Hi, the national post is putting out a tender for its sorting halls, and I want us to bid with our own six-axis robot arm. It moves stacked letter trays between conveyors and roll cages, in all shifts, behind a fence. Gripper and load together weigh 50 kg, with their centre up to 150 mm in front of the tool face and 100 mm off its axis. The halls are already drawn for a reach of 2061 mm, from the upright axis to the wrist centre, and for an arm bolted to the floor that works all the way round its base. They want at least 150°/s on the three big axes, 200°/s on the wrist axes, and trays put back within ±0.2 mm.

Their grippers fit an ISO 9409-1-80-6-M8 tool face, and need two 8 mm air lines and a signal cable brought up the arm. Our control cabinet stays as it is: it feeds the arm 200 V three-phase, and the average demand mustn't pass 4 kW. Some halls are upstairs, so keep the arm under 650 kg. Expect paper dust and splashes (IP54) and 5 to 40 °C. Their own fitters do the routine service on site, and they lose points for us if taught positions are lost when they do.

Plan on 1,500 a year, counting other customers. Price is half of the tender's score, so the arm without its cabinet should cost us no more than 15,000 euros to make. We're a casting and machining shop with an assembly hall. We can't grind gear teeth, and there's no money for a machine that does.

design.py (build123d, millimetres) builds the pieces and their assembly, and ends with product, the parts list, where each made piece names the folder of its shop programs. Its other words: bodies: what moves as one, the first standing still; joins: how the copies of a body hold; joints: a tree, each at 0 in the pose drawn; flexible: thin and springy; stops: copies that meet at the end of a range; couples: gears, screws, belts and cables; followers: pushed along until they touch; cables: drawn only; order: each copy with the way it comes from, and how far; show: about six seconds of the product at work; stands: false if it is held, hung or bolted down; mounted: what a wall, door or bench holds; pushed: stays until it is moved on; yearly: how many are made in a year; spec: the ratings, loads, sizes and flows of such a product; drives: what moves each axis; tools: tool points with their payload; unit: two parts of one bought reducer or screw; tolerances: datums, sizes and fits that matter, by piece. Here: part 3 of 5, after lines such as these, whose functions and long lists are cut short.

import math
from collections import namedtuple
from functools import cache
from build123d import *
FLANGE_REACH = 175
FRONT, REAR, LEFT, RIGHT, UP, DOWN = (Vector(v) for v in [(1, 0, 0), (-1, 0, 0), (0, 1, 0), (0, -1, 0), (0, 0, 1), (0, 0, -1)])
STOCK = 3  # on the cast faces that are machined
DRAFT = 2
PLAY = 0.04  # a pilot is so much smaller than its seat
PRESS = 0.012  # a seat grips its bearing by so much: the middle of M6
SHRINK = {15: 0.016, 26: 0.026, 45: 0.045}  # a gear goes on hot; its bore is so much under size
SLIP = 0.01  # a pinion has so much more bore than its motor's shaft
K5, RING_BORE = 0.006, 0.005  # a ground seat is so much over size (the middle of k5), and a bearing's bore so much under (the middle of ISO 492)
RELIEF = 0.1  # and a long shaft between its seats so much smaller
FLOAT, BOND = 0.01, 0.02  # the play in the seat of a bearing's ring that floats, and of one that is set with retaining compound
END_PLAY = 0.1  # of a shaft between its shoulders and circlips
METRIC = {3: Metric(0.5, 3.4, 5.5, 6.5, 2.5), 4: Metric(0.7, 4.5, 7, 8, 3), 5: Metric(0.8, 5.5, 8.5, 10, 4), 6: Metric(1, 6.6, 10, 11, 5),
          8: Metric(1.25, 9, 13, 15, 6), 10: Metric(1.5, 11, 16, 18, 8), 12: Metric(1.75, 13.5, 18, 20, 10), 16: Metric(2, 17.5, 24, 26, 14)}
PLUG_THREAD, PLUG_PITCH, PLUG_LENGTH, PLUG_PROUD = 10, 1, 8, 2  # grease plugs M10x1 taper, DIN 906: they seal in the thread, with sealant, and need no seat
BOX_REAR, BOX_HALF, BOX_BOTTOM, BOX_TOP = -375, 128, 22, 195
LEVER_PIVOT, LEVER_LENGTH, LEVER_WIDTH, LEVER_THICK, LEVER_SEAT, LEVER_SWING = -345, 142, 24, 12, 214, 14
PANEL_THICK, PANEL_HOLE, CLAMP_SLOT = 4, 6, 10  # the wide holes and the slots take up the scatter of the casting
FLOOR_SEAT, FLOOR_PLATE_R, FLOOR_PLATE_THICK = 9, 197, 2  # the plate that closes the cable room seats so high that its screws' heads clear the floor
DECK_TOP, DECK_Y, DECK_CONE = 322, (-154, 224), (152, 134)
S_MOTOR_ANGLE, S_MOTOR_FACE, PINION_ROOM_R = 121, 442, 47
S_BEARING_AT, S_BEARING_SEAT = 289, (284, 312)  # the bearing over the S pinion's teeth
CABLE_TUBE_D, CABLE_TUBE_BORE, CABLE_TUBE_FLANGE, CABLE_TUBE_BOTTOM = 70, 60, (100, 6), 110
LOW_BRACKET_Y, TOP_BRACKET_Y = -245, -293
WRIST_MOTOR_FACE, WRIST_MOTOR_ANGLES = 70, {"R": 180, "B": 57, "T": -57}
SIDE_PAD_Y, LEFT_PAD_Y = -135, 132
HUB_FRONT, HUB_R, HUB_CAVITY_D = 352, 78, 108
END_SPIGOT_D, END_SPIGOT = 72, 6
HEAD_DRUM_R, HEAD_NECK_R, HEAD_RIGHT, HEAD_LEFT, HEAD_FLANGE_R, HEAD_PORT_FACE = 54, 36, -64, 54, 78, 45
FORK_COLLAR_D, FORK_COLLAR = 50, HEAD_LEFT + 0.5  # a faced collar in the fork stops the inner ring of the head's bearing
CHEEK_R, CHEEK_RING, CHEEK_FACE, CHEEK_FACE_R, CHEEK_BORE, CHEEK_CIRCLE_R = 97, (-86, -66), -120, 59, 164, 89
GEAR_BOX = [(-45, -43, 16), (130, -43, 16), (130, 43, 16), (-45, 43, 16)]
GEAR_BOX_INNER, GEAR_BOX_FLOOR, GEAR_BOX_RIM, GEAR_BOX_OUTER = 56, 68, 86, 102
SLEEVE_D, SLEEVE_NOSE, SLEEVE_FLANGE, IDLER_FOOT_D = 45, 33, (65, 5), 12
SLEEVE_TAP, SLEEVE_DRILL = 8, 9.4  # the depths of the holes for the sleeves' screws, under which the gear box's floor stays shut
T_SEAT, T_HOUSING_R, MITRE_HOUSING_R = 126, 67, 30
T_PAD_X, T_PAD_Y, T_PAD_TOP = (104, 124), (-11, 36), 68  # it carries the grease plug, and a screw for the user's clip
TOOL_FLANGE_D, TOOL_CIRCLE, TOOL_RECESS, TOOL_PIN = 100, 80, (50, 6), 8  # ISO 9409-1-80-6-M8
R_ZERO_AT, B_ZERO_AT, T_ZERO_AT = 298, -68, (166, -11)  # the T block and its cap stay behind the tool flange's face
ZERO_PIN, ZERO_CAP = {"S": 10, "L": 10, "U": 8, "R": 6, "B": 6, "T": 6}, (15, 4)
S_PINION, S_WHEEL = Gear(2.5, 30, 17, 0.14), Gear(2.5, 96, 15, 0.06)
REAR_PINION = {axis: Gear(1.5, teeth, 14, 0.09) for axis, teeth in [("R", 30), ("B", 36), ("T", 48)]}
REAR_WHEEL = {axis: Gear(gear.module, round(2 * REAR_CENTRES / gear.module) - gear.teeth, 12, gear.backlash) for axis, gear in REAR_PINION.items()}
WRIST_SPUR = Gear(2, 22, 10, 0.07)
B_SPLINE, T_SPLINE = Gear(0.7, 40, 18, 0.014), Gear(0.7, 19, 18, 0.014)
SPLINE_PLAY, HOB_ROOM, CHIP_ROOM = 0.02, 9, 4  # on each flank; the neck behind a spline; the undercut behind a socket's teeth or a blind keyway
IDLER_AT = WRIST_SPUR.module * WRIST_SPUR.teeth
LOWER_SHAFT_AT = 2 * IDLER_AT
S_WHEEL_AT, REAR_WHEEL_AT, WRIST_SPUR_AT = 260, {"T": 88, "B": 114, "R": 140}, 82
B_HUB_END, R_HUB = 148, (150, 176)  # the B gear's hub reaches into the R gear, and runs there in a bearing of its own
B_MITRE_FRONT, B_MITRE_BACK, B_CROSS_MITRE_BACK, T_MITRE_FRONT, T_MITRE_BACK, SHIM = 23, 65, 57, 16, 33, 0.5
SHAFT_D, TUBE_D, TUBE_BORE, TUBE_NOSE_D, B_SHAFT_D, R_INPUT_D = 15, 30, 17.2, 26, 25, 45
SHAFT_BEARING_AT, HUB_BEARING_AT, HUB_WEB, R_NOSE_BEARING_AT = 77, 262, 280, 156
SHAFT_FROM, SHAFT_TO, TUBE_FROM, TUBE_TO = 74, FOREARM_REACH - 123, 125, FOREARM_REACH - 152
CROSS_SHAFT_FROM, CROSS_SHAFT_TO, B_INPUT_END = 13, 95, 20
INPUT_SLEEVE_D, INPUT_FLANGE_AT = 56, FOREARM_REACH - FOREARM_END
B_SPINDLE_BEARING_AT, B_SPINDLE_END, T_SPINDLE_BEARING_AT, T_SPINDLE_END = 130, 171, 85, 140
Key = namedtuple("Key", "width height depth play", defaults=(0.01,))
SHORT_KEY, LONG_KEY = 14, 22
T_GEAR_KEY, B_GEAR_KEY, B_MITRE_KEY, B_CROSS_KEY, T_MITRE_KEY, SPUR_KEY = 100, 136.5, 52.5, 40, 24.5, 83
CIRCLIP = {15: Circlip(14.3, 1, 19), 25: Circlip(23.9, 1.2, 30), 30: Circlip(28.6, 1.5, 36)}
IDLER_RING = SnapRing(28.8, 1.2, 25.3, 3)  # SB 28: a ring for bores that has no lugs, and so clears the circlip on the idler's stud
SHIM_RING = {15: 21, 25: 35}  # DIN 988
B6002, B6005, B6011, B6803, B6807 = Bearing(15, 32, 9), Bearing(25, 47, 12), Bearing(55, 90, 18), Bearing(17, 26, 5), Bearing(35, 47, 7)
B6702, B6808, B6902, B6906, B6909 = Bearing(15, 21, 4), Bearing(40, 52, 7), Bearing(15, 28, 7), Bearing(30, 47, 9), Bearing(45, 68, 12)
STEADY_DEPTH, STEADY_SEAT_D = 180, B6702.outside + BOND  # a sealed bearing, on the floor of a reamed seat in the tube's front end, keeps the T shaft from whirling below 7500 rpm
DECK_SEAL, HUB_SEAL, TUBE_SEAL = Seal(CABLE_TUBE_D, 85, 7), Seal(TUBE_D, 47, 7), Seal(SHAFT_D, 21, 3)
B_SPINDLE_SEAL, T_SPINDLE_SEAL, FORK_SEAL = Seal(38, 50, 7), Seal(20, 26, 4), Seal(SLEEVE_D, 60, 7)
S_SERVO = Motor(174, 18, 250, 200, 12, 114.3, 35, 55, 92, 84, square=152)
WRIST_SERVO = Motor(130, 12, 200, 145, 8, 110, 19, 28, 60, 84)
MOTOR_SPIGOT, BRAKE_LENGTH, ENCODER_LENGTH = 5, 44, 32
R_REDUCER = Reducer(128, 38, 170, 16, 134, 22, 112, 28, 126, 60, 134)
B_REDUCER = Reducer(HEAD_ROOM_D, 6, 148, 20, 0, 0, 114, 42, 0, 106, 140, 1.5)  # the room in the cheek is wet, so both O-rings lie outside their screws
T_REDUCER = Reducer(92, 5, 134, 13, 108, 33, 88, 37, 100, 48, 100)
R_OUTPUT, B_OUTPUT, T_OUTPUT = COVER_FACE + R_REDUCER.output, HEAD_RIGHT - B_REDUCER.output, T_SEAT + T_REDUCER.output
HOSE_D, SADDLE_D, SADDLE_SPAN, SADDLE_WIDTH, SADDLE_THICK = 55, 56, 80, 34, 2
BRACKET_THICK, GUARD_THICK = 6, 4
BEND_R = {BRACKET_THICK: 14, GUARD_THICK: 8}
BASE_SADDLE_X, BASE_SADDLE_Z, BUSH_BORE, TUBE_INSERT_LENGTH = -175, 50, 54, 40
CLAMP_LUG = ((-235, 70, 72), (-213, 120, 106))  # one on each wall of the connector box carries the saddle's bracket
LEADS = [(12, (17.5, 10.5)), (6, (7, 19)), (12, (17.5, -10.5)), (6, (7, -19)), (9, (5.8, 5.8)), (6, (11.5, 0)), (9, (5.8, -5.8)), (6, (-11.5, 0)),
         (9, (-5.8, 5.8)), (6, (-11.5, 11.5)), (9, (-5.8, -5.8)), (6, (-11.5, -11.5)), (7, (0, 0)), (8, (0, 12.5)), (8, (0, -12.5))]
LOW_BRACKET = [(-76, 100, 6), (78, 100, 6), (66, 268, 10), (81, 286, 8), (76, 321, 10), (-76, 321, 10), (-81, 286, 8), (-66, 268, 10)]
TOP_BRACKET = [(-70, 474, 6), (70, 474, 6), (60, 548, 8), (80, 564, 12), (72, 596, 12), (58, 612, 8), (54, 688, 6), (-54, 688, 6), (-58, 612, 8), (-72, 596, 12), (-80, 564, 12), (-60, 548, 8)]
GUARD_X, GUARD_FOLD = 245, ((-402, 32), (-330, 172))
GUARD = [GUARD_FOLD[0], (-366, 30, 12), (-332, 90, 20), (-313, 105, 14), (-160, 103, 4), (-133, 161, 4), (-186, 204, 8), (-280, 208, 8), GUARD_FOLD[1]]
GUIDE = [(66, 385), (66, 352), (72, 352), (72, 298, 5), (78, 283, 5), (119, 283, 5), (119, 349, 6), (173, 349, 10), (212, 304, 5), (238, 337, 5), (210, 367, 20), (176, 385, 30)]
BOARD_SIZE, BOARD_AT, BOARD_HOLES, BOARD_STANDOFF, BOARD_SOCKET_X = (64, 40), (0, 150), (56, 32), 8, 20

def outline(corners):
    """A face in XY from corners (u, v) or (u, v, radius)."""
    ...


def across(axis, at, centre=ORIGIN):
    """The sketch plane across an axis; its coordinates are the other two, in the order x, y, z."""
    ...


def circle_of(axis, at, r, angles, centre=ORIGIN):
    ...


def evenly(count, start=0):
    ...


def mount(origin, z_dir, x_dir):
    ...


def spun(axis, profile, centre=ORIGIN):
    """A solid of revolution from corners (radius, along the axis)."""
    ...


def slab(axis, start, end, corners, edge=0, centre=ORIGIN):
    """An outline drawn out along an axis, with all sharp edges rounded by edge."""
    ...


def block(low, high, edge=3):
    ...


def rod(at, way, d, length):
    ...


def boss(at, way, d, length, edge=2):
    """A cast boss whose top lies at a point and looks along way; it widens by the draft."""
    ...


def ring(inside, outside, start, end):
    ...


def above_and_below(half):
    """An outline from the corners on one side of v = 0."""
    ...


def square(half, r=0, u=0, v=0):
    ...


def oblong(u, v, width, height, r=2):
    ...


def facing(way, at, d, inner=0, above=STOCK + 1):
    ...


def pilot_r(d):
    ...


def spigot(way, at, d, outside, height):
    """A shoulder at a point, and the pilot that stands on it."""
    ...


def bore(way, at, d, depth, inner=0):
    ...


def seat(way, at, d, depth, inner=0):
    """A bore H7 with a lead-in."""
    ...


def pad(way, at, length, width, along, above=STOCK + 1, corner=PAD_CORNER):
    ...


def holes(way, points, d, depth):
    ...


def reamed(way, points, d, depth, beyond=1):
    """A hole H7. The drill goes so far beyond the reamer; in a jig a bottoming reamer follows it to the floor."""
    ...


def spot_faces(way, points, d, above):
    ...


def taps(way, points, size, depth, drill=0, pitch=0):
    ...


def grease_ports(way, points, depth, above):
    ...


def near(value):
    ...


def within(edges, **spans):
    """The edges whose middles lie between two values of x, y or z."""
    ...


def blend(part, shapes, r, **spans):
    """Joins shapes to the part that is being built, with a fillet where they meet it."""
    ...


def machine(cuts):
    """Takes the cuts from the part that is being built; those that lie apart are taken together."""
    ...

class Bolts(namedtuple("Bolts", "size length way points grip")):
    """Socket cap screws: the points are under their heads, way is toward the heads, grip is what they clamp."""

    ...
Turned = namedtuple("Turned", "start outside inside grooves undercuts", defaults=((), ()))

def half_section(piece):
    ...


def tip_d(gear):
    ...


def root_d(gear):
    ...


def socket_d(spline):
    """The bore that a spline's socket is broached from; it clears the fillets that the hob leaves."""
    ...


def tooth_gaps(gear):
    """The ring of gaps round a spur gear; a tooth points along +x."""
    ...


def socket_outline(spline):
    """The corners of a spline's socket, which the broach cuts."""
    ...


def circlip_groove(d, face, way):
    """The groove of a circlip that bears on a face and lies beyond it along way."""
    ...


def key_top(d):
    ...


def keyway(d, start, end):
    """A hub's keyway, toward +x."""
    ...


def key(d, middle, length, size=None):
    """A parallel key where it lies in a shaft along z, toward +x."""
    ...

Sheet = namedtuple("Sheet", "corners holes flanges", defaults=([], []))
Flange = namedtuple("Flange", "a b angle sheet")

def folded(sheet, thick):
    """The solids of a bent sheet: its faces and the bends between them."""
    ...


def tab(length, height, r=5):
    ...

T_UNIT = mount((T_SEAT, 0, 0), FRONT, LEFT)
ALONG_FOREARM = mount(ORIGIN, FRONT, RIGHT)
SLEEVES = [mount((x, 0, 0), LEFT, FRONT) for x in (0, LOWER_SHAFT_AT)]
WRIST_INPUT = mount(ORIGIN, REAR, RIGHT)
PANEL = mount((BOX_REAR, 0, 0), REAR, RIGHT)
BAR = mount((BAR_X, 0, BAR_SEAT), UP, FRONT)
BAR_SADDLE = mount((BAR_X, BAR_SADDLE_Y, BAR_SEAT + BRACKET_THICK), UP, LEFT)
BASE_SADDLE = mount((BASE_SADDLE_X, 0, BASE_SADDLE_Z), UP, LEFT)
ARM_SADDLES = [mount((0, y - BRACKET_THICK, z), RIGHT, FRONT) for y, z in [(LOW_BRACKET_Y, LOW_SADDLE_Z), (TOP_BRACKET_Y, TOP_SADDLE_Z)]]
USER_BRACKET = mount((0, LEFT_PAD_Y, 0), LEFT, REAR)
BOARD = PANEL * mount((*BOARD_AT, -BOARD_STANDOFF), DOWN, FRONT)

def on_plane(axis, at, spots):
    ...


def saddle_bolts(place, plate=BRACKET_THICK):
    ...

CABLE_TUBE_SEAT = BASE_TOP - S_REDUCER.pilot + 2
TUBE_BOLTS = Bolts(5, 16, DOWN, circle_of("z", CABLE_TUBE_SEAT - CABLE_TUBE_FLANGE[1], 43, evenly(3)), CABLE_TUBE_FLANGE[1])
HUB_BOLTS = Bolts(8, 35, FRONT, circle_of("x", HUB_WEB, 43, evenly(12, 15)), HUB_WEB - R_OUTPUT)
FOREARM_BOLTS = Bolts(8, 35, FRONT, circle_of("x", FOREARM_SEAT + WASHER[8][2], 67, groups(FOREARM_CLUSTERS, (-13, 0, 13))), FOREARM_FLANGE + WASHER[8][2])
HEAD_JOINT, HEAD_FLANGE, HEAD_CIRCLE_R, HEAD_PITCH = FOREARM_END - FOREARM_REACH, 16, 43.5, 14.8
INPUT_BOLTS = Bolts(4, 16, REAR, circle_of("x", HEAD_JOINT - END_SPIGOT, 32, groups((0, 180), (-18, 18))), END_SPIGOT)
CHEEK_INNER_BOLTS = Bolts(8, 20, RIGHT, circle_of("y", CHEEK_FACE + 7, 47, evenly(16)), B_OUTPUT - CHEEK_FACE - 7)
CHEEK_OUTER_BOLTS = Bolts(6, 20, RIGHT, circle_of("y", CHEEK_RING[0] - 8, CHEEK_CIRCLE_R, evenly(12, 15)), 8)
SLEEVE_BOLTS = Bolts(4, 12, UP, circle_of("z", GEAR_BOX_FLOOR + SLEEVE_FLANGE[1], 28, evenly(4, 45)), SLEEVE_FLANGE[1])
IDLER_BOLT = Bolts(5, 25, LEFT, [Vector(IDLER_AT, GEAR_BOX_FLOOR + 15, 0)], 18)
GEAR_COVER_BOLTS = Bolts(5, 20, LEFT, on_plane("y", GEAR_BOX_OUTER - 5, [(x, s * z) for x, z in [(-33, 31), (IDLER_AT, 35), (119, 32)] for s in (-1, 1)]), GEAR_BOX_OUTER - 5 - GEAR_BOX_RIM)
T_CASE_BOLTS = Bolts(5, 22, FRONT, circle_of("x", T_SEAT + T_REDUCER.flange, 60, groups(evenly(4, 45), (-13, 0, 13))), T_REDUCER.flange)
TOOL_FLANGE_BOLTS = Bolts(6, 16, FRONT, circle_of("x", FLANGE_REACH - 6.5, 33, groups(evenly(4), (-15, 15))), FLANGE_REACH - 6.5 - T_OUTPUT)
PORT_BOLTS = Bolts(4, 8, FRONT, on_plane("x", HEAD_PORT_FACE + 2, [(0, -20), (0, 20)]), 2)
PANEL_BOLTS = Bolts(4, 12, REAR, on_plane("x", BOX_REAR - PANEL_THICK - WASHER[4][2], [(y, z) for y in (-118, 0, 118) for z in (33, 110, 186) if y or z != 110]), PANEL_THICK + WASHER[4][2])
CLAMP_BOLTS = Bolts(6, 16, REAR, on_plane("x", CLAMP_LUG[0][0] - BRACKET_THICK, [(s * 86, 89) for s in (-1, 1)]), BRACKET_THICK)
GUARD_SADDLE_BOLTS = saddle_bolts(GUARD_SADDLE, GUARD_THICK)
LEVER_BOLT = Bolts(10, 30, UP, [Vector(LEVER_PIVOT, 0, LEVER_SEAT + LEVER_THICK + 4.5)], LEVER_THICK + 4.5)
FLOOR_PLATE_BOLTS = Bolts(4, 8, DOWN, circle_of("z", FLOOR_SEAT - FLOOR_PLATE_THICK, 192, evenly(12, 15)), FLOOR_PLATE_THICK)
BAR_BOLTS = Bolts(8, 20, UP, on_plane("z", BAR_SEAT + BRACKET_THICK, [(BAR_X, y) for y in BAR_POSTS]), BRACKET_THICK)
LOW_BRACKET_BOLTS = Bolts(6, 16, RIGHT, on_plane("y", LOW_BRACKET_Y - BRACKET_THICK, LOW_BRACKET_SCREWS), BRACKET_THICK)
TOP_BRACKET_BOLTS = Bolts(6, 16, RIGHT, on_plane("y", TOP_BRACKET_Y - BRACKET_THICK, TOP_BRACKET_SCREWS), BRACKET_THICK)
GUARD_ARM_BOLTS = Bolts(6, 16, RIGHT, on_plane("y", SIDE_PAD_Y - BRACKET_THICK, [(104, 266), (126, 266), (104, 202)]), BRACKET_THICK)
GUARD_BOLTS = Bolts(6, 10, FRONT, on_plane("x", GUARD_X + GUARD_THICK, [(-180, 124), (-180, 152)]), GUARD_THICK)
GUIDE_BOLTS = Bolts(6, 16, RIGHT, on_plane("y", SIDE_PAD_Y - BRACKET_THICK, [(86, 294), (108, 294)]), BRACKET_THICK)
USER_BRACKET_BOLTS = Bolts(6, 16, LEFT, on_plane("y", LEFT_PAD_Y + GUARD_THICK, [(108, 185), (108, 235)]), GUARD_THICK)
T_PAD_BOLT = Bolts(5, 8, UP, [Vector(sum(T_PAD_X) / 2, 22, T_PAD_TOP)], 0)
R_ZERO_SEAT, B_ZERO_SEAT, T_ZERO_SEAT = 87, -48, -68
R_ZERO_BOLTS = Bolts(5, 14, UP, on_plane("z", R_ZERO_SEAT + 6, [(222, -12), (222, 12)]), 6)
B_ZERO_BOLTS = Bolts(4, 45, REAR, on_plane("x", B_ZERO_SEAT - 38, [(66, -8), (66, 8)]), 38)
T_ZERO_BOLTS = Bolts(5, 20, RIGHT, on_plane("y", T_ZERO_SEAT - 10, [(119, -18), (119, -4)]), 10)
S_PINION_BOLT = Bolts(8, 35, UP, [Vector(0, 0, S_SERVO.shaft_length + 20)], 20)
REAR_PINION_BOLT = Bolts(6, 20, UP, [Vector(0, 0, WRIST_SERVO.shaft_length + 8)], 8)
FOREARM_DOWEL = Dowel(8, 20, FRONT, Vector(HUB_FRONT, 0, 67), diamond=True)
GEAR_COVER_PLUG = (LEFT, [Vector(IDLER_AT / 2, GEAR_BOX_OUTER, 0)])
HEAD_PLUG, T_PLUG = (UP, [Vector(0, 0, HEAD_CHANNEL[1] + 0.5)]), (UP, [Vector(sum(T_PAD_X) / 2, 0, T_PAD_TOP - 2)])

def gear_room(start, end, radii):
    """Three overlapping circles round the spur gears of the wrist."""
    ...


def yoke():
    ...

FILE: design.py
@cache
def wrist_skin():
    joint, top, r = CHEEK_RING[0], T_SEAT + 2 * STOCK, MITRE_HOUSING_R
    hood = slab("y", -r - 2, GEAR_BOX_FLOOR, above_and_below([(100, r), (LOWER_SHAFT_AT - r, r, r)]))
    with BuildPart() as skin:
        add(yoke())
        blend(skin, spun("x", [(0, 92), (36, 92), (T_HOUSING_R, 116, 12), (T_HOUSING_R, top), (0, top)]), 10)
        blend(skin, hood.fillet(20, within(hood.edges(), x=(0, 99), y=near(-r - 2))), 8)
        blend(skin, block((B_ZERO_SEAT - STOCK, GEAR_BOX_INNER + 1, -18), (-35, 76, 18), 2), 2)
        blend(skin, block((104, T_ZERO_SEAT - STOCK, -27), (T_SEAT - 1, -45, 5), 2), 3)
        blend(skin, block((T_PAD_X[0], T_PAD_Y[0], 36), (T_PAD_X[1], T_PAD_Y[1], T_PAD_TOP), 2), 3)
        blend(skin, boss((0, FORK_COLLAR - STOCK, 0), RIGHT, FORK_COLLAR_D, 8, 1), 3)
        add(rod((0, joint - STOCK, 0), LEFT, 2 * CHEEK_R, STOCK + 8))
    return skin.part


@cache
def wrist_room():
    outer, inner = CHEEK_RING
    with BuildPart() as room:
        add(rod((0, outer - 25, 0), LEFT, CHEEK_BORE - 12, inner - outer + 27))
        add(gear_room(GEAR_BOX_FLOOR + STOCK, GEAR_BOX_RIM + 25, (31, 24, 31)))
        # The room of the last mitre gears, open to both of their shafts.
        r = SLEEVE_D / 2 - STOCK
        add(spun("y", [(0, -r), (r, -r, 10), (r, GEAR_BOX_RIM), (0, GEAR_BOX_RIM)], (LOWER_SHAFT_AT, 0, 0)))
        add(spun("x", [(0, LOWER_SHAFT_AT), (r - 1, LOWER_SHAFT_AT), (r - 1, T_SEAT + 25), (0, T_SEAT + 25)]))
    return room.part

WRIST_CUTS = [
    facing(RIGHT, (0, CHEEK_RING[0], 0), 2 * CHEEK_R + 6, 144),
    seat(RIGHT, (0, CHEEK_RING[0], 0), CHEEK_BORE, 16, CHEEK_BORE - 12),
    facing(RIGHT, (0, FORK_COLLAR, 0), FORK_COLLAR_D + 8),
    *CHEEK_OUTER_BOLTS.tapped(),
    pad(RIGHT, (123.5, T_ZERO_SEAT, -11), 60, 22, UP),
    *T_ZERO_BOLTS.tapped(),
    pad(LEFT, (42.5, GEAR_BOX_RIM, 0), 182, 92, FRONT),
    *[bore(LEFT, (x, GEAR_BOX_RIM, 0), d, GEAR_BOX_RIM - GEAR_BOX_FLOOR) for x, d in [(0, 68), (IDLER_AT, 54), (LOWER_SHAFT_AT, 68)]],
    seat(LEFT, (0, GEAR_BOX_FLOOR, 0), SLEEVE_D, GEAR_BOX_FLOOR - FORK_COLLAR + 1),
    seat(LEFT, (LOWER_SHAFT_AT, GEAR_BOX_FLOOR, 0), SLEEVE_D, GEAR_BOX_FLOOR),
    seat(LEFT, (IDLER_AT, GEAR_BOX_FLOOR, 0), IDLER_FOOT_D, 3),
    *IDLER_BOLT.tapped(9),
    *[cut._replace(depth=SLEEVE_TAP, drill=SLEEVE_DRILL) for place in SLEEVES for cut in SLEEVE_BOLTS.moved(place).tapped()],
    *GEAR_COVER_BOLTS.tapped(),
    facing(FRONT, (T_SEAT, 0, 0), 2 * T_HOUSING_R + 16, above=8),
    seat(FRONT, (T_SEAT, 0, 0), T_REDUCER.pilot_d, T_REDUCER.pilot + 0.5),
    bore(FRONT, (T_SEAT - T_REDUCER.pilot, 0, 0), 46, T_SEAT - T_REDUCER.pilot - LOWER_SHAFT_AT - 4),
    *T_CASE_BOLTS.tapped(),
    pad(REAR, (B_ZERO_SEAT, 66, 0), 42, 26, UP),
    *B_ZERO_BOLTS.tapped(),
    *grease_ports(*T_PLUG, 46, 4), *T_PAD_BOLT.tapped()]


def make_wrist_body():
    with BuildPart() as wrist:
        add(wrist_skin())
        add(wrist_room(), mode=Mode.SUBTRACT)
        machine(WRIST_CUTS)
    return wrist.part


@cache
def cheek_skin():
    joint = CHEEK_RING[0]
    lip = joint + 4 + STOCK
    return spun("y", [(0, CHEEK_FACE - STOCK), (CHEEK_FACE_R - 4, CHEEK_FACE - STOCK), (CHEEK_R - 0.3, joint - 7, 2), (CHEEK_R, joint + STOCK), (CHEEK_BORE / 2 + STOCK, joint + STOCK),
                      (CHEEK_BORE / 2 + 2, lip), (75, lip), (74, joint - 6, 3), (61, B_OUTPUT + 4, 3), (0, B_OUTPUT + 4)])


CHEEK_POCKETS = circle_of("y", CHEEK_RING[0] - CHEEK_OUTER_BOLTS.grip, CHEEK_CIRCLE_R, (150, 180, 330))  # for the screws that jack the cheek off
CHEEK_CUTS = [
    facing(LEFT, (0, CHEEK_RING[0] + 4, 0), CHEEK_BORE + 10, 140),
    spigot(LEFT, (0, CHEEK_RING[0], 0), CHEEK_BORE, 2 * CHEEK_R + 6, 4),
    seat(LEFT, (0, B_OUTPUT + 4, 0), B_REDUCER.carrier_d, 4),
    facing(RIGHT, (0, CHEEK_FACE, 0), 2 * CHEEK_FACE_R + 8),
    *CHEEK_INNER_BOLTS.clearance(8),
    spot_faces(RIGHT, CHEEK_OUTER_BOLTS.points + CHEEK_POCKETS, 13, 16), *CHEEK_OUTER_BOLTS.clearance(),
    taps(RIGHT, CHEEK_POCKETS, 6, 12, 12),
    holes(RIGHT, [Vector(0, CHEEK_FACE, 0), *circle_of("y", CHEEK_FACE, 55, evenly(2, 101.25))], 4, 2)]


def make_round_cheek():
    with BuildPart() as cheek:
        add(cheek_skin())
        machine(CHEEK_CUTS)
    return cheek.part


IDLER_TOP_SEAT, IDLER_TOP_D = Vector(IDLER_AT, WRIST_SPUR_AT + WRIST_SPUR.width + 1, 0), 14  # the cover holds the idler's stud at its outer end


@cache
def gear_cover_skin():
    with BuildPart() as skin:
        extrude(across("y", GEAR_BOX_RIM - 2) * outline(GEAR_BOX), GEAR_BOX_OUTER - GEAR_BOX_RIM + 2, dir=LEFT, taper=DRAFT)
        fillet(skin.faces().sort_by(Axis.Y)[-1].edges(), 4)
        room = [(-27, -27, 24), (LOWER_SHAFT_AT + 27, -27, 24), (LOWER_SHAFT_AT + 27, 27, 24), (-27, 27, 24)]
        extrude(across("y", GEAR_BOX_RIM - 2) * outline(room), 12, dir=LEFT, taper=DRAFT, mode=Mode.SUBTRACT)
        add(boss(IDLER_TOP_SEAT, RIGHT, 24, 5, 1))
    return skin.part


GEAR_COVER_CUTS = [pad(RIGHT, (42.5, GEAR_BOX_RIM, 0), 182, 92, FRONT), seat(RIGHT, IDLER_TOP_SEAT, IDLER_TOP_D, 6), *GEAR_COVER_BOLTS.clearance(6),
                   taps(*GEAR_COVER_PLUG, PLUG_THREAD, 7, 7, PLUG_PITCH)]


def make_wrist_gear_cover():
    with BuildPart() as cover:
        add(gear_cover_skin())
        machine(GEAR_COVER_CUTS)
    return cover.part


# ================================================================ turned pieces and gears, each along its own z
CABLE_TUBE_TOP = DECK_TOP + 12 - CABLE_TUBE_SEAT
CABLE_TUBE = Turned(CABLE_TUBE_BOTTOM - CABLE_TUBE_SEAT, [(CABLE_TUBE_D - PLAY, -CABLE_TUBE_FLANGE[1]), (CABLE_TUBE_FLANGE[0], 0), (CABLE_TUBE_D - PLAY, CABLE_TUBE_TOP)], [(CABLE_TUBE_BORE, CABLE_TUBE_TOP)])
CABLE_TUBE_CUTS = TUBE_BOLTS.moved(Pos(0, 0, -CABLE_TUBE_SEAT)).clearance()
LEVER_BORE = 18
LEVER_BUSH = Turned(0, [(LEVER_BORE - 0.08, LEVER_THICK + 0.5), (30, LEVER_BOLT.grip)], [(METRIC[10].clearance, LEVER_BOLT.grip)])
HUB = ALONG_FOREARM * Pos(0, 0, R_OUTPUT)
ROLL_HUB = Turned(-4, [(130, 60, 2 * HUB_R), (2 * HUB_R, HUB_FRONT - R_OUTPUT)],
                  [(R_REDUCER.carrier_d, 0), (B6906.outside + FLOAT, HUB_BEARING_AT + B6906.width + END_PLAY - R_OUTPUT), (43, HUB_BOLTS.grip - HUB_SEAL.width),
                   (HUB_SEAL.outside, HUB_BOLTS.grip), (HUB_CAVITY_D, HUB_FRONT - R_OUTPUT)])
ROLL_HUB_CUTS = [*HUB_BOLTS.seen_from(HUB).from_below(), *FOREARM_BOLTS.seen_from(HUB).tapped(), FOREARM_DOWEL.hole(1, HUB.inverse(), 0),
                 reamed(Vector(0, -1, 0), [Vector(0, -HUB_R, R_ZERO_AT - R_OUTPUT)], ZERO_PIN["R"], 14, 0)]
HUB_SLOT = (2 * HUB_R, 66, 46, Key(6, 6, 4))  # along its right side: the mark by which R is set roughly
SLEEVE_END = GEAR_BOX_FLOOR + SLEEVE_FLANGE[1]
BEARING_SLEEVE = Turned(SLEEVE_NOSE, [(SLEEVE_D - 0.01, GEAR_BOX_FLOOR), (SLEEVE_FLANGE[0], SLEEVE_END)],
                        [(B6902.outside + FLOAT, SLEEVE_NOSE + B6902.width), (25, SLEEVE_END - B6902.width), (B6902.outside + FLOAT, SLEEVE_END)])
# Two holes along each sleeve lead the grease from the T reducer through the gear box to the wrist head.
SLEEVE_CUTS = [*SLEEVE_BOLTS.clearance(), holes(UP, circle_of("z", SLEEVE_END, 18.3, evenly(2)), 4.5, SLEEVE_END - SLEEVE_NOSE + 1)]
IDLER_BEARING_AT = WRIST_SPUR_AT + 1.5
IDLER_CLIPS_AT = IDLER_BEARING_AT + B6902.width
IDLER_END = IDLER_TOP_SEAT.Y + 5.5
IDLER_STUD = Turned(GEAR_BOX_FLOOR - 2.5, [(IDLER_FOOT_D - 2 * FLOAT, GEAR_BOX_FLOOR), (22, WRIST_SPUR_AT - 1), (19, IDLER_BEARING_AT), (B6902.bore - FLOAT, IDLER_TOP_SEAT.Y - 0.2), (IDLER_TOP_D - FLOAT, IDLER_END)],
                    [(METRIC[5].clearance, IDLER_BOLT.points[0].Y), (METRIC[5].seat, IDLER_END)], [circlip_groove(B6902.bore, IDLER_CLIPS_AT, 1)])
INPUT_END = END_SPIGOT - HEAD_JOINT
INPUT_SLEEVE = Turned(B_MITRE_BACK, [(INPUT_SLEEVE_D - 2 * FLOAT, INPUT_FLANGE_AT), (END_SPIGOT_D - PLAY, INPUT_END)],
                      [(B6005.outside + FLOAT, B_MITRE_BACK + B6005.width), (44, B_SPINDLE_BEARING_AT - END_PLAY), (B6807.outside + FLOAT, INPUT_END - B_SPINDLE_SEAL.width), (B_SPINDLE_SEAL.outside, INPUT_END)])
INPUT_SLEEVE_CUTS = INPUT_BOLTS.seen_from(WRIST_INPUT).clearance()
TOOL = T_UNIT * Pos(0, 0, T_REDUCER.output)
TOOL_FACE = FLANGE_REACH - T_OUTPUT
TOOL_FLANGE = Turned(-3, [(TOOL_FLANGE_D, TOOL_FACE)], [(T_REDUCER.carrier_d, 0), (20, TOOL_FACE - TOOL_RECESS[1]), (TOOL_RECESS[0], TOOL_FACE)])
TOOL_FLANGE_CUTS = [*TOOL_FLANGE_BOLTS.seen_from(TOOL).clearance(7),
                    taps(UP, circle_of("z", TOOL_FACE, TOOL_CIRCLE / 2, evenly(6, 30)), 8, TOOL_FACE + 0.5, TOOL_FACE + 0.5),
                    reamed(UP, circle_of("z", TOOL_FACE, TOOL_CIRCLE / 2, [0]), TOOL_PIN, 8),
                    reamed(REAR, [Vector(-TOOL_FLANGE_D / 2, T_ZERO_AT[1], T_ZERO_AT[0] - T_OUTPUT)], ZERO_PIN["T"], 6.5, 0)]

# A made gear: its blank, its teeth and where they start, its ground bores, its keyed bore (diameter, from, to), and its ground seat for a bearing.
Wheel = namedtuple("Wheel", "blank gear at fits keyed seats", defaults=(None, ()))


def pinion(motor, gear, at, shank, bolt, nose=(), seat_d=0):
    """shank and nose: the steps behind and before the teeth."""
    floor, start = bolt.points[0].Z, MOTOR_SPIGOT + 1
    outside = [*shank, (tip_d(gear), at + gear.width), *nose]
    head_room = [(METRIC[bolt.size].seat, outside[-1][1])] if outside[-1][1] > floor else []
    run_out = (2 * key_top(motor.shaft) + 2, motor.shaft_length - CHIP_ROOM, motor.shaft_length)  # the keyway's tool ends its stroke in this undercut
    blank = Turned(start, outside, [(motor.shaft + SLIP, motor.shaft_length), (METRIC[bolt.size].clearance, floor), *head_room], undercuts=[run_out])
    return Wheel(blank, gear, at, [motor.shaft + SLIP], (motor.shaft, start, motor.shaft_length - CHIP_ROOM / 2), [seat_d] * bool(seat_d))


def rear_wheel(axis, start, behind, before, shaft_d, recess=(), seats=()):
    """It is drawn where it lies along the forearm, and is shrunk on its shaft."""
    at, gear, end = REAR_WHEEL_AT[axis], REAR_WHEEL[axis], before[-1][1]
    blank = Turned(start, [*behind, (tip_d(gear), at + gear.width), *before], [*recess, (shaft_d - SHRINK[shaft_d], end)])
    return Wheel(blank, gear, at, [d for d, _ in blank.inside], (shaft_d, start, end), seats)


S_TEETH_AT, S_COLLAR_AT = S_MOTOR_FACE - S_WHEEL_AT - S_PINION.width + 1, S_MOTOR_FACE - S_BEARING_AT
S_PINION_WHEEL = pinion(S_SERVO, S_PINION, S_TEETH_AT, [(50, S_COLLAR_AT - B6011.width), (B6011.bore + K5, S_COLLAR_AT), (62, S_TEETH_AT)], S_PINION_BOLT, seat_d=B6011.bore + K5)
R_NOSE = R_NOSE_BEARING_AT - WRIST_MOTOR_FACE
PINION_NOSES = {"R": ([(19, R_NOSE), (B6902.bore + K5, R_NOSE + B6902.width)], B6902.bore + K5), "B": (), "T": ([(30, REAR_PINION_BOLT.points[0].Z)],)}
REAR_PINIONS = {axis: pinion(WRIST_SERVO, REAR_PINION[axis], at - 1 - WRIST_MOTOR_FACE, [(32, at - 1 - WRIST_MOTOR_FACE)], REAR_PINION_BOLT, *PINION_NOSES[axis]) for axis, at in REAR_WHEEL_AT.items()}
B_RECESS_END = REAR_WHEEL_AT["B"] + B6002.width
REAR_WHEELS = {"T": rear_wheel("T", SHAFT_BEARING_AT + B6002.width, [(23, REAR_WHEEL_AT["T"])], [(32, REAR_WHEEL_AT["B"] - 2), (23, REAR_WHEEL_AT["B"])], SHAFT_D),
               "B": rear_wheel("B", REAR_WHEEL_AT["B"], [], [(43, B_HUB_END - B6808.width), (B6808.bore + K5, B_HUB_END)], TUBE_NOSE_D, [(B6002.outside + FLOAT, B_RECESS_END)], [B6808.bore + K5]),
               "R": rear_wheel("R", REAR_WHEEL_AT["R"], [], [(66, R_HUB[1])], R_INPUT_D, [(B6808.outside + FLOAT, B_HUB_END + 1)])}
SPUR_END, SPUR_BORE = WRIST_SPUR_AT + WRIST_SPUR.width, SHAFT_D - SHRINK[SHAFT_D]
CROSS_GEAR = Wheel(Turned(SLEEVE_END, [(23, SLEEVE_END + 1), (29, WRIST_SPUR_AT), (tip_d(WRIST_SPUR), SPUR_END)], [(SPUR_BORE, SPUR_END)]), WRIST_SPUR, WRIST_SPUR_AT, [SPUR_BORE], (SHAFT_D, SLEEVE_END, SPUR_END))
IDLER_HUB_D, IDLER_HUB_END = 35, SPUR_END + 2  # the idler holds its bearing between a shoulder and a snap ring in this hub
IDLER_GEAR = Wheel(Turned(WRIST_SPUR_AT, [(tip_d(WRIST_SPUR), SPUR_END), (IDLER_HUB_D, IDLER_HUB_END)], [(25, IDLER_BEARING_AT), (B6902.outside - PRESS, IDLER_HUB_END)],
                          undercuts=[(IDLER_RING.groove, IDLER_CLIPS_AT, IDLER_CLIPS_AT + IDLER_RING.thick + 0.1)]), WRIST_SPUR, WRIST_SPUR_AT, [B6902.outside - PRESS])

# A shaft: its blank, its keys (diameter, middle, length), its ground diameters, and the spline on its far end or the socket (spline, from) in it, and what is reamed in that end.
Shaft = namedtuple("Shaft", "blank keys ground spline socket cuts", defaults=(None, None, ()))


def spline_end(spline, body_d, end):
    """The last steps of a long shaft, and the neck in which the hob runs out."""
    neck = end - spline.width - HOB_ROOM
    return [(body_d, neck), (tip_d(spline), end)], (root_d(spline) - 0.1, neck, neck + HOB_ROOM)


def undercut(spline, start):
    return tip_d(spline) + 1, start - CHIP_ROOM, start


# The long shafts are tight only under their bearings and gears. They are located at the elbow, and their splines, packed with moly paste, slide in the wrist's spindles as the forearm warms.
(T_END, T_NECK), (B_END, B_NECK) = spline_end(T_SPLINE, SHAFT_D - RELIEF, SHAFT_TO), spline_end(B_SPLINE, TUBE_D - RELIEF, TUBE_TO)
STEADY_AT = TUBE_TO - STEADY_DEPTH
T_DRIVE_SHAFT = Shaft(Turned(SHAFT_FROM, [(SHAFT_D + K5, TUBE_FROM), (SHAFT_D - RELIEF, STEADY_AT - 6), (SHAFT_D - FLOAT, STEADY_AT + B6702.width + 6), *T_END],
                             [(0, SHAFT_TO)], [circlip_groove(SHAFT_D, SHAFT_BEARING_AT, -1), circlip_groove(SHAFT_D, B_RECESS_END, 1), T_NECK]),
                      [(SHAFT_D, T_GEAR_KEY, LONG_KEY)], [SHAFT_D + K5, SHAFT_D - FLOAT, SHAFT_D - RELIEF], T_SPLINE)
TUBE_SEAL_AT = TUBE_TO - TUBE_SEAL.width - 1
B_DRIVE_TUBE = Shaft(Turned(TUBE_FROM, [(TUBE_NOSE_D + K5, B_HUB_END), (TUBE_D - RELIEF, HUB_BEARING_AT - 5), (TUBE_D + K5, HUB_WEB + 2), *B_END],
                            [(TUBE_BORE, TUBE_SEAL_AT), (STEADY_SEAT_D, TUBE_TO)], [circlip_groove(TUBE_D, HUB_BEARING_AT, -1), B_NECK]),
                     [(TUBE_NOSE_D, B_GEAR_KEY, LONG_KEY)], [TUBE_NOSE_D + K5, TUBE_D + K5, TUBE_D - RELIEF], B_SPLINE,
                     cuts=[reamed(UP, [Vector(0, 0, TUBE_TO)], STEADY_SEAT_D, STEADY_DEPTH, 0.5)])
CROSS_SHAFT = Shaft(Turned(CROSS_SHAFT_FROM, [(SHAFT_D + K5, SLEEVE_NOSE + B6902.width + 2), (SHAFT_D - RELIEF, SLEEVE_END - B6902.width - 2), (SHAFT_D + K5, CROSS_SHAFT_TO)],
                           [(0, CROSS_SHAFT_TO)], [circlip_groove(SHAFT_D, T_MITRE_FRONT, -1), circlip_groove(SHAFT_D, SPUR_END, 1)]),
                    [(SHAFT_D, z, SHORT_KEY) for z in (T_MITRE_KEY, SPUR_KEY)], [SHAFT_D + K5, SHAFT_D - RELIEF])
T_SEAL_AT, B_SOCKET_AT, T_SOCKET_AT = T_SPINDLE_BEARING_AT + B6803.width + 1, B_SPINDLE_END - B_SPLINE.width - 3, T_SPINDLE_END - T_SPLINE.width - 1
B_SPINDLE = Shaft(Turned(T_MITRE_BACK + B6902.width + 0.5, [(B_SHAFT_D + K5, B_MITRE_BACK + B6005.width), (32, B_SPINDLE_BEARING_AT), (B6807.bore + K5, B_SPINDLE_BEARING_AT + B6807.width), (B_SPINDLE_SEAL.shaft, B_SPINDLE_END)],
                         [(16, T_SPINDLE_BEARING_AT - 1), (24, T_SPINDLE_BEARING_AT), (B6803.outside + BOND, T_SEAL_AT + T_SPINDLE_SEAL.width), (socket_d(B_SPLINE), B_SPINDLE_END)], [], [undercut(B_SPLINE, B_SOCKET_AT)]),
                  [(B_SHAFT_D, B_MITRE_KEY, LONG_KEY)], [B_SHAFT_D + K5, B6807.bore + K5, B_SPINDLE_SEAL.shaft], socket=(B_SPLINE, B_SOCKET_AT))
T_SPINDLE = Shaft(Turned(CROSS_SHAFT_FROM, [(SHAFT_D + K5, T_SPINDLE_BEARING_AT), (B6803.bore + K5, T_SPINDLE_BEARING_AT + B6803.width), (T_SPINDLE_SEAL.shaft, T_SPINDLE_END)],
                         [(0, T_SOCKET_AT - CHIP_ROOM - 1), (socket_d(T_SPLINE), T_SPINDLE_END)], [circlip_groove(SHAFT_D, T_MITRE_FRONT, -1)], [undercut(T_SPLINE, T_SOCKET_AT)]),
                  [(SHAFT_D, T_MITRE_KEY, SHORT_KEY)], [SHAFT_D + K5, B6803.bore + K5, T_SPINDLE_SEAL.shaft], socket=(T_SPLINE, T_SOCKET_AT))


def turned(piece, cuts=()):
    with BuildPart() as part:
        revolve(half_section(piece), Axis.Z)
        for room in [ring(d, d + 10, *span) for d, *span in piece.grooves] + [ring(0, *size) for size in piece.undercuts]:
            add(room, mode=Mode.SUBTRACT)
        machine(cuts)
    return part.part


def gear_wheel(wheel):
    with BuildPart() as part:
        add(turned(wheel.blank))
        extrude(Pos(0, 0, wheel.at) * tooth_gaps(wheel.gear), wheel.gear.width, dir=UP, mode=Mode.SUBTRACT)
        if wheel.keyed:
            add(keyway(*wheel.keyed), mode=Mode.SUBTRACT)
    return part.part


def keyed_shaft(piece):
    blank, end = piece.blank, piece.blank.outside[-1][1]
    with BuildPart() as shaft:
        add(turned(blank, piece.cuts))
        add([key(*size) for size in piece.keys], mode=Mode.SUBTRACT)
        if piece.spline:
            extrude(Pos(0, 0, end) * tooth_gaps(piece.spline), piece.spline.width, dir=DOWN, mode=Mode.SUBTRACT)
        if piece.socket:
            extrude(Pos(0, 0, end) * outline(socket_outline(piece.socket[0])), end - piece.socket[1], dir=DOWN, mode=Mode.SUBTRACT)
    return shaft.part


def make_cable_tube():
    return turned(CABLE_TUBE, CABLE_TUBE_CUTS)


def make_lever_bush():
    return turned(LEVER_BUSH)


def make_roll_hub():
    with BuildPart() as hub:
        add(turned(ROLL_HUB, ROLL_HUB_CUTS))
        add(key(*HUB_SLOT), mode=Mode.SUBTRACT)
    return hub.part


def make_bearing_sleeve():
    return turned(BEARING_SLEEVE, SLEEVE_CUTS)


def make_idler_stud():
    return turned(IDLER_STUD)


def make_input_sleeve():
    return turned(INPUT_SLEEVE, INPUT_SLEEVE_CUTS)


def make_tool_flange():
    return turned(TOOL_FLANGE, TOOL_FLANGE_CUTS)


def make_s_pinion():
    return gear_wheel(S_PINION_WHEEL)


def make_r_pinion():
    return gear_wheel(REAR_PINIONS["R"])


def make_b_pinion():
    return gear_wheel(REAR_PINIONS["B"])


def make_t_pinion():
    return gear_wheel(REAR_PINIONS["T"])


def make_r_gear():
    return gear_wheel(REAR_WHEELS["R"])


def make_b_gear():
    return gear_wheel(REAR_WHEELS["B"])


def make_t_gear():
    return gear_wheel(REAR_WHEELS["T"])


def make_wrist_spur_gear():
    return gear_wheel(CROSS_GEAR)


def make_idler_gear():
    return gear_wheel(IDLER_GEAR)


def make_t_drive_shaft():
    return keyed_shaft(T_DRIVE_SHAFT)


def make_b_drive_tube():
    return keyed_shaft(B_DRIVE_TUBE)


def make_b_spindle():
    return keyed_shaft(B_SPINDLE)


def make_t_spindle():
    return keyed_shaft(T_SPINDLE)


def make_cross_shaft():
    return keyed_shaft(CROSS_SHAFT)


# ================================================================ sheet and plate
def spots(bolts, place, d=0):
    """The holes of some screws in a sheet that lies at a place: clearance holes, or holes or threads of the size d."""
    return [(round(p.X, 3), round(p.Y, 3), d or METRIC[bolts.size].clearance) for p in bolts.seen_from(place).points]


def panel_bolts(size, length, u, v, du, dv, grip):
    return Bolts(size, length, UP, on_plane("z", PANEL_THICK + grip, [(u - du, v - dv), (u + du, v + dv)]), grip)


# Sockets on the panel: place, and width and height of the cut-out.
POWER_SOCKET, ENCODER_SOCKET, BUS_SOCKET, USER_SOCKET, AIR_INLETS = (77, 96, 35, 82), (9, 92, 24, 73), (-66, 124, 28, 22), (-60, 76), [(54, 166), (91, 166)]

BATTERY, ELBOW_SOCKET, ROUND_SOCKET_D, ROUND_SOCKET_HOLES = (-72, 160), (-56, 268), 26, 14.5
# The power socket has the four holes of housing size 16B, on 32 x 103, and the encoder socket the two of size 16A, 86 apart.
POWER_BOLTS = Bolts(4, 8, UP, [p for du in (-16, 16) for p in panel_bolts(4, 8, *POWER_SOCKET[:2], du, 51.5, 4).points], 4)
ENCODER_BOLTS = panel_bolts(3, 8, *ENCODER_SOCKET[:2], 0, 43, 4)
BUS_BOLTS = panel_bolts(4, 8, *BUS_SOCKET[:2], 21, 0, 4)
USER_BOLTS = panel_bolts(4, 8, *USER_SOCKET, ROUND_SOCKET_HOLES, ROUND_SOCKET_HOLES, 4)
ELBOW_SOCKET_BOLTS = panel_bolts(4, 8, *ELBOW_SOCKET, ROUND_SOCKET_HOLES, ROUND_SOCKET_HOLES, 4)
BATTERY_BOLTS = Bolts(3, 6, DOWN, on_plane("z", -2, [(BATTERY[0] + s * 31, BATTERY[1]) for s in (-1, 1)]), 2)
BOARD_THICK = 1.6
BOARD_BOLTS = Bolts(3, 6, UP, on_plane("z", BOARD_THICK, [(a * BOARD_HOLES[0] / 2, b * BOARD_HOLES[1] / 2) for a in (-1, 1) for b in (-1, 1)]), BOARD_THICK)
HERE = Location()
AIR_THREAD, AIR_HOLE, AIR_UNION_DEPTH, AIR_NUT = (16, 1), 16.5, 22, 4
EARTH_AT, LUG_THICK = (40, 62), 1
EARTH_BOLT = Bolts(6, 16, UP, on_plane("z", PANEL_THICK, [EARTH_AT]), PANEL_THICK + LUG_THICK)

# A sheet piece: thickness, the sheet, and the holes (u, v, thread) that are drilled and tapped after cutting.
Plate = namedtuple("Plate", "thick sheet threads", defaults=([],))
CONNECTOR_PANEL = Plate(PANEL_THICK, Sheet(oblong(0, 109.5, 2 * BOX_HALF - 6, 167, 4), [
    *spots(PANEL_BOLTS, PANEL, PANEL_HOLE), oblong(*POWER_SOCKET), oblong(*ENCODER_SOCKET), oblong(*BUS_SOCKET), (*USER_SOCKET, ROUND_SOCKET_D),
    *spots(EARTH_BOLT, HERE), *[(*at, AIR_HOLE) for at in AIR_INLETS]]), [
    *[h for bolts in (POWER_BOLTS, ENCODER_BOLTS, BUS_BOLTS, USER_BOLTS, BATTERY_BOLTS) for h in spots(bolts, HERE, bolts.size)],
    *spots(BOARD_BOLTS.moved(BOARD), PANEL, 3)])
CLAMP_PLACE, CLAMP_FOLD, CLAMP_TAB = Pos(0, 0, BASE_SADDLE_Z - BRACKET_THICK), CLAMP_LUG[0][0] + BEND_R[BRACKET_THICK], (72, 100)
CLAMP_HALF = [(CLAMP_FOLD + 10, CLAMP_TAB[0], 3), (CLAMP_FOLD, CLAMP_TAB[0]), (CLAMP_FOLD, CLAMP_TAB[1]), (CLAMP_FOLD + 32, CLAMP_TAB[1], 12), (BASE_SADDLE_X + 22, 54, 12)]
CLAMP_FOOT = Sheet(tab(CLAMP_TAB[1] - CLAMP_TAB[0], 38), [oblong((CLAMP_TAB[1] - CLAMP_TAB[0]) / 2, CLAMP_BOLTS.points[0].Z - BASE_SADDLE_Z - BEND_R[BRACKET_THICK], CLAMP_SLOT, METRIC[6].clearance, METRIC[6].clearance / 2)])
CLAMP_BRACKET = Plate(BRACKET_THICK, Sheet(above_and_below(CLAMP_HALF), [],
                                           [Flange((CLAMP_FOLD, a), (CLAMP_FOLD, b), 90, CLAMP_FOOT) for a, b in [(-CLAMP_TAB[1], -CLAMP_TAB[0]), CLAMP_TAB]]),
                      spots(saddle_bolts(BASE_SADDLE), CLAMP_PLACE, 6))
PORT = mount((HEAD_PORT_FACE, 0, 0), FRONT, LEFT)
PORT_COVER = Plate(PORT_BOLTS.grip, Sheet(oblong(0, 0, 27, 52, 4), spots(PORT_BOLTS, PORT)))
# The bar's end is turned up, and a tall tongue rises from its front edge: the two keep the harness off the saddle's outer side.
BAR_END, BAR_TONGUE = [(20, -277), (-34, -277)], [(34, -256), (34, -274)]
HARNESS_BAR = Plate(BRACKET_THICK, Sheet([(22, -16, 6), (-22, -16, 6), (-22, -150, 30), (-34, -180, 30), *BAR_END[::-1], (34, -277), *BAR_TONGUE[::-1], (34, -180, 20), (22, -150, 20)],
                                         spots(BAR_BOLTS, BAR), [Flange(*BAR_TONGUE, 90, Sheet([(0, 0), (18, 0), (18, 6, 3), (48, 20, 6), (58, 90, 4), (34, 88, 4)])), Flange(*BAR_END, 90, Sheet(tab(54, 44, 6)))]),
                    spots(saddle_bolts(BAR_SADDLE), BAR, 6))
LOW_BRACKET_PLACE, TOP_BRACKET_PLACE, SIDE_PAD = (mount((0, y, 0), RIGHT, FRONT) for y in (LOW_BRACKET_Y, TOP_BRACKET_Y, SIDE_PAD_Y))
LOWER_BRACKET = Plate(BRACKET_THICK, Sheet(LOW_BRACKET, spots(LOW_BRACKET_BOLTS, LOW_BRACKET_PLACE)), spots(saddle_bolts(ARM_SADDLES[0]), LOW_BRACKET_PLACE, 6))
UPPER_BRACKET = Plate(BRACKET_THICK, Sheet(TOP_BRACKET, spots(TOP_BRACKET_BOLTS, TOP_BRACKET_PLACE)), spots(saddle_bolts(ARM_SADDLES[1]), TOP_BRACKET_PLACE, 6))
GUARD_PLACE = mount((GUARD_X, 0, 0), FRONT, LEFT)
ELBOW_GUARD = Plate(GUARD_THICK, Sheet(GUARD, [*spots(GUARD_BOLTS, GUARD_PLACE), (-246, 188, 5), (-220, 188, 5)],
                                       [Flange(*GUARD_FOLD, -90, Sheet([(0, 0), (math.dist(*GUARD_FOLD), 0), (math.dist(*GUARD_FOLD), 22, 3), (184, 40, 3), (184, 70, 4), (46, 70, 6), (0, 18, 6)]))]),
                    spots(GUARD_SADDLE_BOLTS, GUARD_PLACE, 6))
GUARD_ARM_FOLD = GUARD_X - BEND_R[BRACKET_THICK] - BRACKET_THICK
GUARD_ARM_ROOT = (GUARD_ARM_FOLD, 166), (GUARD_ARM_FOLD, 110)
GUARD_ARM = Plate(BRACKET_THICK, Sheet([(93, 277, 5), (93, 186, 8), (188, 110, 20), GUARD_ARM_ROOT[1], GUARD_ARM_ROOT[0], (205, 166, 20), (137, 232, 20), (137, 277, 5)], spots(GUARD_ARM_BOLTS, SIDE_PAD),
                                       [Flange(*GUARD_ARM_ROOT, 90, Sheet(tab(56, 40)))]))
GUARD_ARM_CUTS = GUARD_BOLTS.seen_from(SIDE_PAD).tapped(BRACKET_THICK)
HARNESS_GUIDE = Plate(BRACKET_THICK, Sheet(GUIDE, spots(GUIDE_BOLTS, SIDE_PAD), [Flange(GUIDE[1], GUIDE[0], -90, Sheet(tab(33, 22)))]))
BRACKET_FOOT, BRACKET_HEAD, AIR_OUTLETS = [(-26, 165), (-124, 165)], [(-124, 298), (-26, 298)], [(22, 20), (56, 20)]
SOCKET_BRACKET = Plate(GUARD_THICK, Sheet(BRACKET_FOOT + BRACKET_HEAD, [*spots(USER_BRACKET_BOLTS, USER_BRACKET), (*ELBOW_SOCKET, ROUND_SOCKET_D)], [
    Flange(*BRACKET_HEAD, 90, Sheet(tab(98, 30, 8))), Flange(*BRACKET_FOOT, 90, Sheet(tab(98, 36, 8), [(*at, AIR_HOLE) for at in AIR_OUTLETS]))]), spots(ELBOW_SOCKET_BOLTS, HERE, 4))
OVER_BEND = GUARD_THICK + BEND_R[GUARD_THICK]
OUTLET_PLACES = [USER_BRACKET * mount((BRACKET_FOOT[0][0] - u, BRACKET_FOOT[0][1] - OVER_BEND, OVER_BEND + v), RIGHT, FRONT) for u, v in AIR_OUTLETS]
INLET_PLACES = [PANEL * Pos(*at, PANEL_THICK) for at in AIR_INLETS]
STOP_LEVER = Plate(LEVER_THICK, Sheet([(-18, -18, 17), (18, -18, 17), (34, -LEVER_WIDTH / 2, 20), (LEVER_LENGTH, -LEVER_WIDTH / 2, 8), (LEVER_LENGTH, LEVER_WIDTH / 2, 8),
                                       (34, LEVER_WIDTH / 2, 20), (18, 18, 17), (-18, 18, 17)]))
STOP_LEVER_CUTS = [reamed(UP, [Vector(0, 0, LEVER_THICK)], LEVER_BORE, LEVER_THICK + 1)]
FLOOR_PLACE = Pos(0, 0, FLOOR_SEAT - FLOOR_PLATE_THICK)
FLOOR_PLATE = Plate(FLOOR_PLATE_THICK, Sheet(square(FLOOR_PLATE_R, FLOOR_PLATE_R), spots(FLOOR_PLATE_BOLTS, FLOOR_PLACE)))
R_ZERO, B_ZERO, T_ZERO = mount((0, 0, R_ZERO_SEAT), UP, FRONT), mount((0, 58.5, 0), LEFT, FRONT), mount((0, T_ZERO_SEAT, 0), RIGHT, FRONT)
R_ZERO_BLOCK = Plate(R_ZERO_BOLTS.grip, Sheet([(215, -19, 3), (236, -19, 3), (244, -12, 6), (312, -12, 3), (312, 12, 3), (244, 12, 6), (236, 19, 3), (215, 19, 3)]))
B_ZERO_BLOCK = Plate(15, Sheet(oblong(B_ZERO_SEAT - B_ZERO_BOLTS.grip / 2, 0, B_ZERO_BOLTS.grip, 34, 2)))
T_ZERO_BLOCK = Plate(T_ZERO_BOLTS.grip, Sheet([(113, -26, 2), (FLANGE_REACH - 1.5, -26, 12), (FLANGE_REACH - 1.5, 4, 6), (113, 4, 2)]))
R_ZERO_CUTS, B_ZERO_CUTS, T_ZERO_CUTS = ([*bolts.seen_from(place).clearance(), reamed(UP, [Vector(*at, plate.thick)], ZERO_PIN[axis], plate.thick + 1)] for axis, plate, bolts, place, at in [
    ("R", R_ZERO_BLOCK, R_ZERO_BOLTS, R_ZERO, (R_ZERO_AT, 0)), ("B", B_ZERO_BLOCK, B_ZERO_BOLTS, B_ZERO, (B_ZERO_AT, 0)), ("T", T_ZERO_BLOCK, T_ZERO_BOLTS, T_ZERO, T_ZERO_AT)])


def plate_threads(plate):
    depth = plate.thick + 0.5
    return [taps(UP, [Vector(u, v, plate.thick)], d, depth, depth) for u, v, d in plate.threads]


def sheet_metal(plate, cuts=()):
    with BuildPart() as part:
        add(folded(plate.sheet, plate.thick))
        machine([*plate_threads(plate), *cuts])
    return part.part


def make_connector_panel():
    return sheet_metal(CONNECTOR_PANEL)


def make_floor_plate():
    return sheet_metal(FLOOR_PLATE)


def make_clamp_bracket():
    return sheet_metal(CLAMP_BRACKET)


def make_port_cover():
    return sheet_metal(PORT_COVER)


def make_harness_bar():
    return sheet_metal(HARNESS_BAR)


def make_lower_harness_bracket():
    return sheet_metal(LOWER_BRACKET)


def make_upper_harness_bracket():
    return sheet_metal(UPPER_BRACKET)


def make_elbow_guard():
    return sheet_metal(ELBOW_GUARD)


def make_guard_arm():
    return sheet_metal(GUARD_ARM, GUARD_ARM_CUTS)


def make_harness_guide():
    return sheet_metal(HARNESS_GUIDE)


def make_socket_bracket():
    return sheet_metal(SOCKET_BRACKET)


def make_stop_lever():
    return sheet_metal(STOP_LEVER, STOP_LEVER_CUTS)


def make_r_zero_block():
    return sheet_metal(R_ZERO_BLOCK, R_ZERO_CUTS)


def make_b_zero_block():
    return sheet_metal(B_ZERO_BLOCK, B_ZERO_CUTS)


def make_t_zero_block():
    return sheet_metal(T_ZERO_BLOCK, T_ZERO_CUTS)


def make_battery_board():
    with BuildPart() as board:
        with BuildSketch():
            Rectangle(*BOARD_SIZE)
            with GridLocations(*BOARD_HOLES, 2, 2):
                Circle(1.6, mode=Mode.SUBTRACT)
        extrude(amount=BOARD_THICK)
    return board.part


# ================================================================ bought units and standard parts
@cache
def cap_screw(size, length):
    """ISO 4762."""
    head, tip = METRIC[size].head / 2, min(0.6, 0.12 * size)
    with BuildPart() as screw:
        add(spun("z", [(0, -length), (size / 2 - tip, -length), (size / 2, tip - length), (size / 2, 0), (head, 0), (head, 0.9 * size), (head - 0.1 * size, size), (0, size)]))
        with BuildSketch(Plane.XY.offset(size)):
            RegularPolygon(METRIC[size].key / 2, 6, major_radius=False)
        extrude(amount=-0.55 * size, mode=Mode.SUBTRACT)
    return screw.part


def dowel_pin(d, length):
    """ISO 2338 and ISO 8734."""
    c = min(0.1 * d, 1)
    return spun("z", [(0, 0), (d / 2 - c, 0), (d / 2, c), (d / 2, length - c), (d / 2 - c, length), (0, length)])


def diamond_pin(d, length):
    """Its free half has a pilot's play, and only two lands, toward +y and -y: it clocks a joint, and leaves the centring to the pilot."""
    with BuildPart() as pin:
        add(dowel_pin(d + PRESS, length))
        add(ring(2 * pilot_r(d), 2 * d, length / 2, length), mode=Mode.SUBTRACT)
        with BuildSketch(Plane.XY.offset(length)) as relief:
            Circle(d)
            Polygon((0.4 * d, 0), (0, 0.85 * d), (-0.4 * d, 0), (0, -0.85 * d), align=None, mode=Mode.SUBTRACT)
        extrude(relief.sketch, -length / 2, mode=Mode.SUBTRACT)
    return pin.part


def split_ring(inside, outside, thick, gap):
    with BuildPart() as clip:
        add(ring(inside, outside, 0, thick))
        add(block((0, -gap / 2, 0), (outside, gap / 2, thick), 0), mode=Mode.SUBTRACT)
    return clip.part


def circlip(d):
    groove_d, thick, outside = CIRCLIP[d]
    return split_ring(groove_d, outside, thick, 2)


def snap_ring(size):
    return split_ring(size.inside, size.groove, size.thick, size.gap)


def shim_ring(d):
    return ring(d + 0.1, SHIM_RING[d], -SHIM, 0)


def hexagon_on_thread(flats, height, size, length, bore_d=0, nose=None):
    with BuildPart() as part:
        with BuildSketch():
            RegularPolygon(flats / 2, 6, major_radius=False)
        extrude(amount=height)
        add([ring(0, size, -length, 0)] + ([ring(0, nose[0], height, height + nose[1])] if nose else []))
        if bore_d:
            add(ring(0, bore_d, -length if nose else 2, height + 30), mode=Mode.SUBTRACT)
    return part.part


def grease_plug():
    with BuildPart() as plug:
        add(ring(0, PLUG_THREAD, PLUG_PROUD - PLUG_LENGTH, PLUG_PROUD))
        with BuildSketch(Plane.XY.offset(PLUG_PROUD)):
            RegularPolygon(2.5, 6, major_radius=False)
        extrude(amount=-4, mode=Mode.SUBTRACT)
    return plug.part


def air_nut():
    with BuildPart() as nut:
        with BuildSketch():
            RegularPolygon(19 / 2, 6, major_radius=False)
            Circle(AIR_THREAD[0] / 2, mode=Mode.SUBTRACT)
        extrude(amount=AIR_NUT)
    return nut.part


def lock_nut():
    """ISO 7040 M6."""
    with BuildPart() as nut:
        with BuildSketch():
            RegularPolygon(5, 6, major_radius=False)
        extrude(amount=5.2)
        add(spun("z", [(0, 5.2), (4.7, 5.2), (4, 7), (0, 7)]))
        add(ring(0, 6, 0, 7), mode=Mode.SUBTRACT)
    return nut.part


def ring_lug():
    with BuildPart() as lug:
        add([slab("z", -LUG_THICK, 0, oblong(0, 5, 12, 22, 5)), rod((0, 12, -3.2), LEFT, 6, 12)])
        add(ring(0, 6.4, -LUG_THICK, 0), mode=Mode.SUBTRACT)
    return lug.part


def cable_bush():
    r, seat_r, rim = BUSH_BORE / 2, CABLE_TUBE_BORE / 2 + 0.3, CABLE_TUBE_D / 2
    return spun("z", [(r, -16), (seat_r - 1, -16), (seat_r, -14), (seat_r, 0), (rim, 0), (rim, 4, 2), (r, 4, 3)])


def cable_insert():
    """It fills the saddle, which squeezes it onto each lead; a lip on each side keeps it there."""
    def arch(r):
        return [(-r, 0), (r, 0), (r, SADDLE_D / 2 + r, r), (-r, SADDLE_D / 2 + r, r)]

    half = SADDLE_WIDTH / 2
    with BuildPart() as insert:
        add([slab("y", -half, half, arch(SADDLE_D / 2 + 0.5)), *[slab("y", s * half, s * (half + 3), arch(SADDLE_D / 2 + 2)) for s in (-1, 1)]])
        add([rod((u, -half - 3, SADDLE_D / 2 + v), LEFT, d - 0.4, 2 * half + 6) for d, (u, v) in LEADS], mode=Mode.SUBTRACT)
    return insert.part
